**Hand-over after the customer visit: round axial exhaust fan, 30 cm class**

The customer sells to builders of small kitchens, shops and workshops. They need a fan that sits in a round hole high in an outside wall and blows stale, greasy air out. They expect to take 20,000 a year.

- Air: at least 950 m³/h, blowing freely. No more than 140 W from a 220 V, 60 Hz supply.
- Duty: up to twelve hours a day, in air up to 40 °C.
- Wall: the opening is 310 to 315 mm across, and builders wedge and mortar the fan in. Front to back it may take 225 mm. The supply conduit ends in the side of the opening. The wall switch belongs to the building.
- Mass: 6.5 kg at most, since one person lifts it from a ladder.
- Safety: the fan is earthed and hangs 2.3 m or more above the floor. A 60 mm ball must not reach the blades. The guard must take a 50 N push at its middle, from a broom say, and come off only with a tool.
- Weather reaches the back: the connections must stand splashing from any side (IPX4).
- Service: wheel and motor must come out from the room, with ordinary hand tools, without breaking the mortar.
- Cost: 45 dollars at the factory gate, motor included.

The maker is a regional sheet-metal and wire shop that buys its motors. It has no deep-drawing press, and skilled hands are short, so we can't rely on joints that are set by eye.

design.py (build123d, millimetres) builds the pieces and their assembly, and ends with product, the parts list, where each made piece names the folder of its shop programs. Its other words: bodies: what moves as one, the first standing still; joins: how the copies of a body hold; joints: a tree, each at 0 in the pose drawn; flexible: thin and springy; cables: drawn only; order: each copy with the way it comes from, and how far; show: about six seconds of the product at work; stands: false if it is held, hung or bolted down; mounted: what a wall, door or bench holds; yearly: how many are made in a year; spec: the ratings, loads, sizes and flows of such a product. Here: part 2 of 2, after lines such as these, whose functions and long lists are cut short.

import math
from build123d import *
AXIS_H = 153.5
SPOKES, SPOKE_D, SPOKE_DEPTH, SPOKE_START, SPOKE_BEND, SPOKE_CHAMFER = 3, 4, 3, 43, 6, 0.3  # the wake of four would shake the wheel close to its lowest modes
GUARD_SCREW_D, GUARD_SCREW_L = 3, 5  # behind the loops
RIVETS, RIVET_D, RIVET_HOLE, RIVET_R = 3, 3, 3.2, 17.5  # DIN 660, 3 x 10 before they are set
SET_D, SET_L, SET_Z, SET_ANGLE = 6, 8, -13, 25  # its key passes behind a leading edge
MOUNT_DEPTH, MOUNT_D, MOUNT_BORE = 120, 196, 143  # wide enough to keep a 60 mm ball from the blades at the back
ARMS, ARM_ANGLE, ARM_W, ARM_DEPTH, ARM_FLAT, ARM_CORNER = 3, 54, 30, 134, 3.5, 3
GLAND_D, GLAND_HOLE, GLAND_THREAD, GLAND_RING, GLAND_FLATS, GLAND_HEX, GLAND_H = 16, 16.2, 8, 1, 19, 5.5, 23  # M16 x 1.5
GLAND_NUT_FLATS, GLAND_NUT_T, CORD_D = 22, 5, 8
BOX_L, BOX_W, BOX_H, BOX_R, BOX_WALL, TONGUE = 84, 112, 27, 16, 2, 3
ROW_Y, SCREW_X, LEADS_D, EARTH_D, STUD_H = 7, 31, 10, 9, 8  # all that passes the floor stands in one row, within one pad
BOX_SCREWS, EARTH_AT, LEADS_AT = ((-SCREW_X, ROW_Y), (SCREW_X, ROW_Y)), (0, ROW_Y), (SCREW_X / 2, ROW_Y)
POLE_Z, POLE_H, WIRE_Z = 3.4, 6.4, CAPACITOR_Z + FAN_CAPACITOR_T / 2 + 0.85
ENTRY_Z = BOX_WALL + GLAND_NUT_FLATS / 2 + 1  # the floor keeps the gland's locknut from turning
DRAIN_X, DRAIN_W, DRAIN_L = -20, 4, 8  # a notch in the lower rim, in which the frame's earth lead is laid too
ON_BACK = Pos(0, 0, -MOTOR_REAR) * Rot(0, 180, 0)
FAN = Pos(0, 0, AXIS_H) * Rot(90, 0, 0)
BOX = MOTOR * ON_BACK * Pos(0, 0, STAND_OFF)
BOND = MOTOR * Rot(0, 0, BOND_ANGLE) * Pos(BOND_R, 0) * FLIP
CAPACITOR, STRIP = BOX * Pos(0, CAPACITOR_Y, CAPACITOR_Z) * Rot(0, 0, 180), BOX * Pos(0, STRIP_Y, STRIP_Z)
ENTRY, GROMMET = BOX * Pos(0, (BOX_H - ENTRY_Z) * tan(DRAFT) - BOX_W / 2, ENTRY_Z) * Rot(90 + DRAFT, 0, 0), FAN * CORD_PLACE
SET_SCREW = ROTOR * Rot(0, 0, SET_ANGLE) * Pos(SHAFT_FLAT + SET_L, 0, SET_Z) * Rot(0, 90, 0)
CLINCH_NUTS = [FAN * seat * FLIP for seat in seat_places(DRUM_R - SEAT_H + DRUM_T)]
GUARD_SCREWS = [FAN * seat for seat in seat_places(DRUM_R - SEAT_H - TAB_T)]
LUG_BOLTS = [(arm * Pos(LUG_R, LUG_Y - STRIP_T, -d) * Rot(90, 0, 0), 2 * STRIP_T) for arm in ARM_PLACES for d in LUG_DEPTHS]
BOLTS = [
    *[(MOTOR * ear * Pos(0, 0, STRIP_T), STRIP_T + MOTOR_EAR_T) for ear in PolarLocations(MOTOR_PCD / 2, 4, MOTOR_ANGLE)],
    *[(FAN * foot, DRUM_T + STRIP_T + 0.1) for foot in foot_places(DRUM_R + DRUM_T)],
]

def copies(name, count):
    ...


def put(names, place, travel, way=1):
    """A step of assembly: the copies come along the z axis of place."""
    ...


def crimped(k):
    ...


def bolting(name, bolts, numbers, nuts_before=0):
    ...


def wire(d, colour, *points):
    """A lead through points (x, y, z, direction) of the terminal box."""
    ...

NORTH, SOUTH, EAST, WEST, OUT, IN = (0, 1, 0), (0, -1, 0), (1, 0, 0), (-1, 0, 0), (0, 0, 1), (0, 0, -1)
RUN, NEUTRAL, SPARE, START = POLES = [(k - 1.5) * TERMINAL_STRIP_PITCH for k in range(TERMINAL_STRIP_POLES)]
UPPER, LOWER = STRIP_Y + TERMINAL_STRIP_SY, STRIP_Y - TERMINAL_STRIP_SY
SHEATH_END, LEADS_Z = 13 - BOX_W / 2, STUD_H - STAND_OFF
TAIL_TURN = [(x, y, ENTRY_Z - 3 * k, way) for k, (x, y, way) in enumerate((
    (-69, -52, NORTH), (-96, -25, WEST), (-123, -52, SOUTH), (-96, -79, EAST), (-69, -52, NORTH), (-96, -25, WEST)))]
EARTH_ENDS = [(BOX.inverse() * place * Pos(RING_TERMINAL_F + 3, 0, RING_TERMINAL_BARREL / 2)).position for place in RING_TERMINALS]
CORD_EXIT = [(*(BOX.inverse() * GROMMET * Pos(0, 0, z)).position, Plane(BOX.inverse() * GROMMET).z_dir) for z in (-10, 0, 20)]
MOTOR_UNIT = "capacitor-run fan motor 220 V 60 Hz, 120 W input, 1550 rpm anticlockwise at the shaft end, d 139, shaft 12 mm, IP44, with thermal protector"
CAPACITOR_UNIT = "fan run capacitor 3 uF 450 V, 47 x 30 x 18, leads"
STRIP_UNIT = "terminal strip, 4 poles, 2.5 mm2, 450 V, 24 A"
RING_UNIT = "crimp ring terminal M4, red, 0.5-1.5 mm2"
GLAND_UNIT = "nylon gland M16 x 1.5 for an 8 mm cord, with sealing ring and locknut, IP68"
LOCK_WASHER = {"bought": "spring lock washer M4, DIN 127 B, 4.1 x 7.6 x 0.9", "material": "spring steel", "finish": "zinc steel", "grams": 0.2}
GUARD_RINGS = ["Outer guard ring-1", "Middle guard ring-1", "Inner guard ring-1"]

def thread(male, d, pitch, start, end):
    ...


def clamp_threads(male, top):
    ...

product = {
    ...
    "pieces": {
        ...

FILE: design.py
        "Motor": {"bought": MOTOR_UNIT, "material": "steel shells with copper", "finish": "zinc steel", "grams": 2600,
                  "threads": [thread(False, 4, 0.7, (ON_BACK * Pos(*p, z)).position, (ON_BACK * Pos(*p, z - 10)).position)
                              for p, z in ((BOX_SCREWS[0], 0), (BOX_SCREWS[1], 0), (EARTH_AT, STUD_H))]},

        "Motor shaft": {"bought": MOTOR_UNIT, "material": "steel", "finish": "steel", "grams": 95},
        "Capacitor": {"bought": CAPACITOR_UNIT, "material": "abs filled with film and resin", "finish": "black plastic", "grams": 34},
        "Capacitor lead ends": {"bought": CAPACITOR_UNIT, "material": "tinned copper", "finish": "tinned", "grams": 0.1},
        "Terminal strip": {"bought": STRIP_UNIT, "material": "pa6", "finish": "white plastic", "grams": 3.5},
        "Terminal tubes": {"bought": STRIP_UNIT, "material": "brass", "finish": "brass", "grams": 3.8, "threads": clamp_threads(False, 5.4)},
        # The clamp screws are drawn open; in use each is turned down on its wires
        "Terminal screws": {"bought": STRIP_UNIT, "material": "zinc steel", "finish": "zinc steel", "grams": 1.5, "threads": clamp_threads(True, 9.75)},
        "Earth ring terminal": {"bought": RING_UNIT, "material": "copper, tinned", "finish": "tin", "grams": 0.56},
        "Earth sleeve": {"bought": RING_UNIT, "material": "pvc", "finish": "red plastic", "grams": 0.08},
        "Cable gland": {"bought": GLAND_UNIT, "material": "pa6", "finish": "black plastic", "grams": 6.4,
                        "threads": [thread(True, GLAND_D, 1.5, (0, 0, 0), (0, 0, GLAND_RING - GLAND_THREAD))]},
        "Gland locknut": {"bought": GLAND_UNIT, "material": "pa6", "finish": "black plastic", "grams": 1.3,
                          "threads": [thread(False, GLAND_D, 1.5, (0, 0, 0), (0, 0, GLAND_NUT_T))]},
        "Grommet": {"bought": "rubber grommet for a 12 mm hole, 12 x 8, 1 mm panel", "material": "rubber", "finish": "black rubber", "grams": 0.87, "flexible": True},
        "Set screw": {"bought": "flat-point socket set screw M6 x 8 with a locking patch", "material": "steel, class 45H", "finish": "zinc steel", "grams": 1.5,
                      "threads": [thread(True, SET_D, 1, (0, 0, 0), (0, 0, -SET_L))]},
        "Lock washer": LOCK_WASHER,
        "Earth lock washer": LOCK_WASHER,
        "Nut": {"bought": "serrated flange nut M5, class 8, zinc plated, DIN 6923", "material": "steel, class 8", "finish": "zinc steel", "grams": 2.1,
                "threads": [thread(False, 5, 0.8, (0, 0, 0), (0, 0, 5))]},
        "Guard screw": {"bought": "flanged button-head socket screw M3 x 5 with a locking patch", "material": "steel, class 10.9", "finish": "zinc steel", "grams": 0.6,
                        "threads": [thread(True, GUARD_SCREW_D, 0.5, (0, 0, 0), (0, 0, -GUARD_SCREW_L))]},  # head to ISO 7380-2
        "Clinch nut": {"bought": "CLINCH M3"},
        "Bolt": {"bought": "ISO7045 M5x12"},
        "Lug bolt": {"bought": "ISO4017 M5x12"},
        "Box screw": {"bought": "ISO7045 M4x12"},
        "Capacitor screw": {"bought": "TAPPING 3.5x9.5"},
        "Washer": {"bought": "ISO7089 M4"},
        "Earth washer": {"bought": "ISO7089 M4"},
        "Earth screw": {"bought": "ISO7045 M4x10"},
        "Earth nut": {"bought": "ISO4032 M4"},
        "Lid screw": {"bought": "TAPPING 2.9x9.5"},
        "Strip screw": {"bought": "TAPPING 2.2x13"},
        "Rivet": {"bought": "RIVET 3x5.2"},  # named as set, by its grip
    },
    "bodies": {"frame": ["Drum-1"], "rotor": ["Motor shaft-1", "Hub-1", "Set screw-1", "Impeller-1", "Cap-1", "Label-1", *copies("Rivet", RIVETS)]},
    "joins": [
        *[[spoke, ring, "weld"] for spoke in copies("Spoke", SPOKES) for ring in GUARD_RINGS],  # resistance welds at the crossings
        *[[nut, "Drum-1", "press"] for nut in copies("Clinch nut", SPOKES)],
        ["Cap-1", "Impeller-1", "snap"],
        ["Label-1", "Cap-1", "glue"],
        ["Lid gasket-1", "Box lid-1", "glue"],
        ["Floor pad-1", "Terminal box-1", "glue"],
    ],
    "joints": [{"name": "spin", "type": "hinge", "on": "frame", "moves": "rotor", "at": [0, MOUNT_DEPTH, AXIS_H], "axis": [0, -1, 0]}],
    "cables": [
        # the supply tail, 3 x 1.5 mm2, with a drip loop, and its live, neutral and earth cores; the earth is the longest
        wire(CORD_D, "black", (0, SHEATH_END, ENTRY_Z, SOUTH), (0, -BOX_W / 2 - GLAND_H, ENTRY_Z, SOUTH), (-30, -105, ENTRY_Z, WEST), *TAIL_TURN, *CORD_EXIT),
        wire(2.4, "brown", (-1.5, SHEATH_END, ENTRY_Z + 1, NORTH), (RUN, LOWER, WIRE_Z, NORTH)),
        wire(2.4, "blue", (1.5, SHEATH_END, ENTRY_Z + 1, NORTH), (NEUTRAL, LOWER, WIRE_Z, NORTH)),
        wire(2.4, "green-yellow", (0, SHEATH_END, ENTRY_Z - 2, NORTH), (-21, -16, 7, NORTH), (*EARTH_ENDS[0], (3, 2, 0))),
        # earth from the motor's stud to the frame's
        wire(2.4, "green-yellow", (*EARTH_ENDS[1], (-6, 1, 0)), (-28, -8, 14, SOUTH), (DRAIN_X, -BOX_W / 2, BOX_H - 2, SOUTH), (-48, -72, -15, IN), (*EARTH_ENDS[2], EAST)),
        # the motor's run, start and common leads; the capacitor bridges run and start
        wire(1.8, "red", (LEADS_AT[0] - 2, ROW_Y + 1, LEADS_Z, OUT), (RUN, UPPER, WIRE_Z + 0.5, SOUTH)),
        wire(1.8, "yellow", (LEADS_AT[0] + 2, ROW_Y + 1, LEADS_Z, OUT), (START, UPPER, WIRE_Z + 0.5, SOUTH)),
        wire(1.8, "black", (LEADS_AT[0], ROW_Y - 2, LEADS_Z, OUT), (NEUTRAL, UPPER, WIRE_Z, SOUTH)),
    ],
    "order": [  # the leads are connected as these parts go in
        {"put": ["Drum-1"]}, *[put([nut], place, 10) for nut, place in zip(copies("Clinch nut", SPOKES), CLINCH_NUTS)],
        put(["Grommet-1"], GROMMET, 10, -1), put(copies("Arm", ARMS), FAN, 70, -1), *bolting("Bolt", BOLTS, range(4, 10)),
        {"group": "box", "steps": [
            {"put": ["Terminal box-1"]}, put(["Floor pad-1"], BOX, 10, -1), put(["Gland locknut-1"], BOX, 35), put(["Cable gland-1"], ENTRY, 15)]},
        {"group": "strip", "steps": [
            {"put": ["Terminal strip-1", "Terminal tubes-1", "Terminal screws-1"]}, put(["Capacitor-1", "Capacitor lead ends-1"], STRIP * Rot(-90, 0, 0), 15)]},
        {"group": "lid", "steps": [{"put": ["Box lid-1"]}, put(["Lid gasket-1"], BOX, 10, -1)]},
        {"group": "drive", "steps": [
            {"put": ["Motor ring-1"]}, put(["Earth screw-2"], FAN, 15),
            *[put(names, BOND, 15) for names in (["Earth washer-1"], crimped(3), ["Earth lock washer-2"], ["Earth nut-1"])],
            put(["Motor-1", "Motor shaft-1"], FAN, 130, -1), *bolting("Bolt", BOLTS, range(4)),
            *[put(names, BOX, 40) for names in (
                ["@box"], copies("Washer", 2), copies("Lock washer", 2), copies("Box screw", 2), crimped(1), crimped(2), ["Earth lock washer-1"],
                ["Earth screw-1"], ["@strip"], [*copies("Strip screw", 2), "Capacitor screw-1"], ["@lid"], copies("Lid screw", 4))]]},
        put(["@drive"], FAN, 210), *bolting("Lug bolt", LUG_BOLTS, range(6), len(BOLTS)),
        {"group": "wheel", "steps": [
            {"put": ["Impeller-1"]}, put(["Hub-1"], FAN, 40, -1), put(copies("Rivet", RIVETS), FAN, 20),
            put(["Cap-1"], FAN, 20), put(["Label-1"], FAN, 10)]},
        put(["@wheel"], FAN, 90), {"put": ["Set screw-1"], "path": [list(100 * Plane(SET_SCREW).z_dir), [0, -90, 0]]},
        {"group": "guard", "steps": [{"put": GUARD_RINGS}, put(copies("Spoke", SPOKES), FAN, 30, -1)]},
        put(["@guard"], FAN, 40),
        *[{"put": [screw], "path": [list(35 * Plane(place).z_dir), list(20 * Plane(place).y_dir), [0, -50, 0]]}
          for screw, place in zip(copies("Guard screw", SPOKES), GUARD_SCREWS)],
    ],
    "show": [{"move": {"spin": 180}, "seconds": 1.5}, {"move": {"spin": 2160}, "seconds": 4.5, "steady": True}],
    "stands": False,
    "mounted": ["Drum-1"],
    # The load is the motor's breakdown torque, three times what the wheel takes; the bore is the least clear way, between the guard's wires
    "spec": {"volts": 220, "watts": 120, "ip": 24, "size": [307, 202, 307], "grams": 5800, "loads": [{"joint": "spin", "newton_metres": 0.6}],
             "flows": [{"of": "air", "bar": 0.0005, "in": [-15, 40, AXIS_H + 115], "out": [-15, 160, AXIS_H + 115], "bore": 30}]},
}
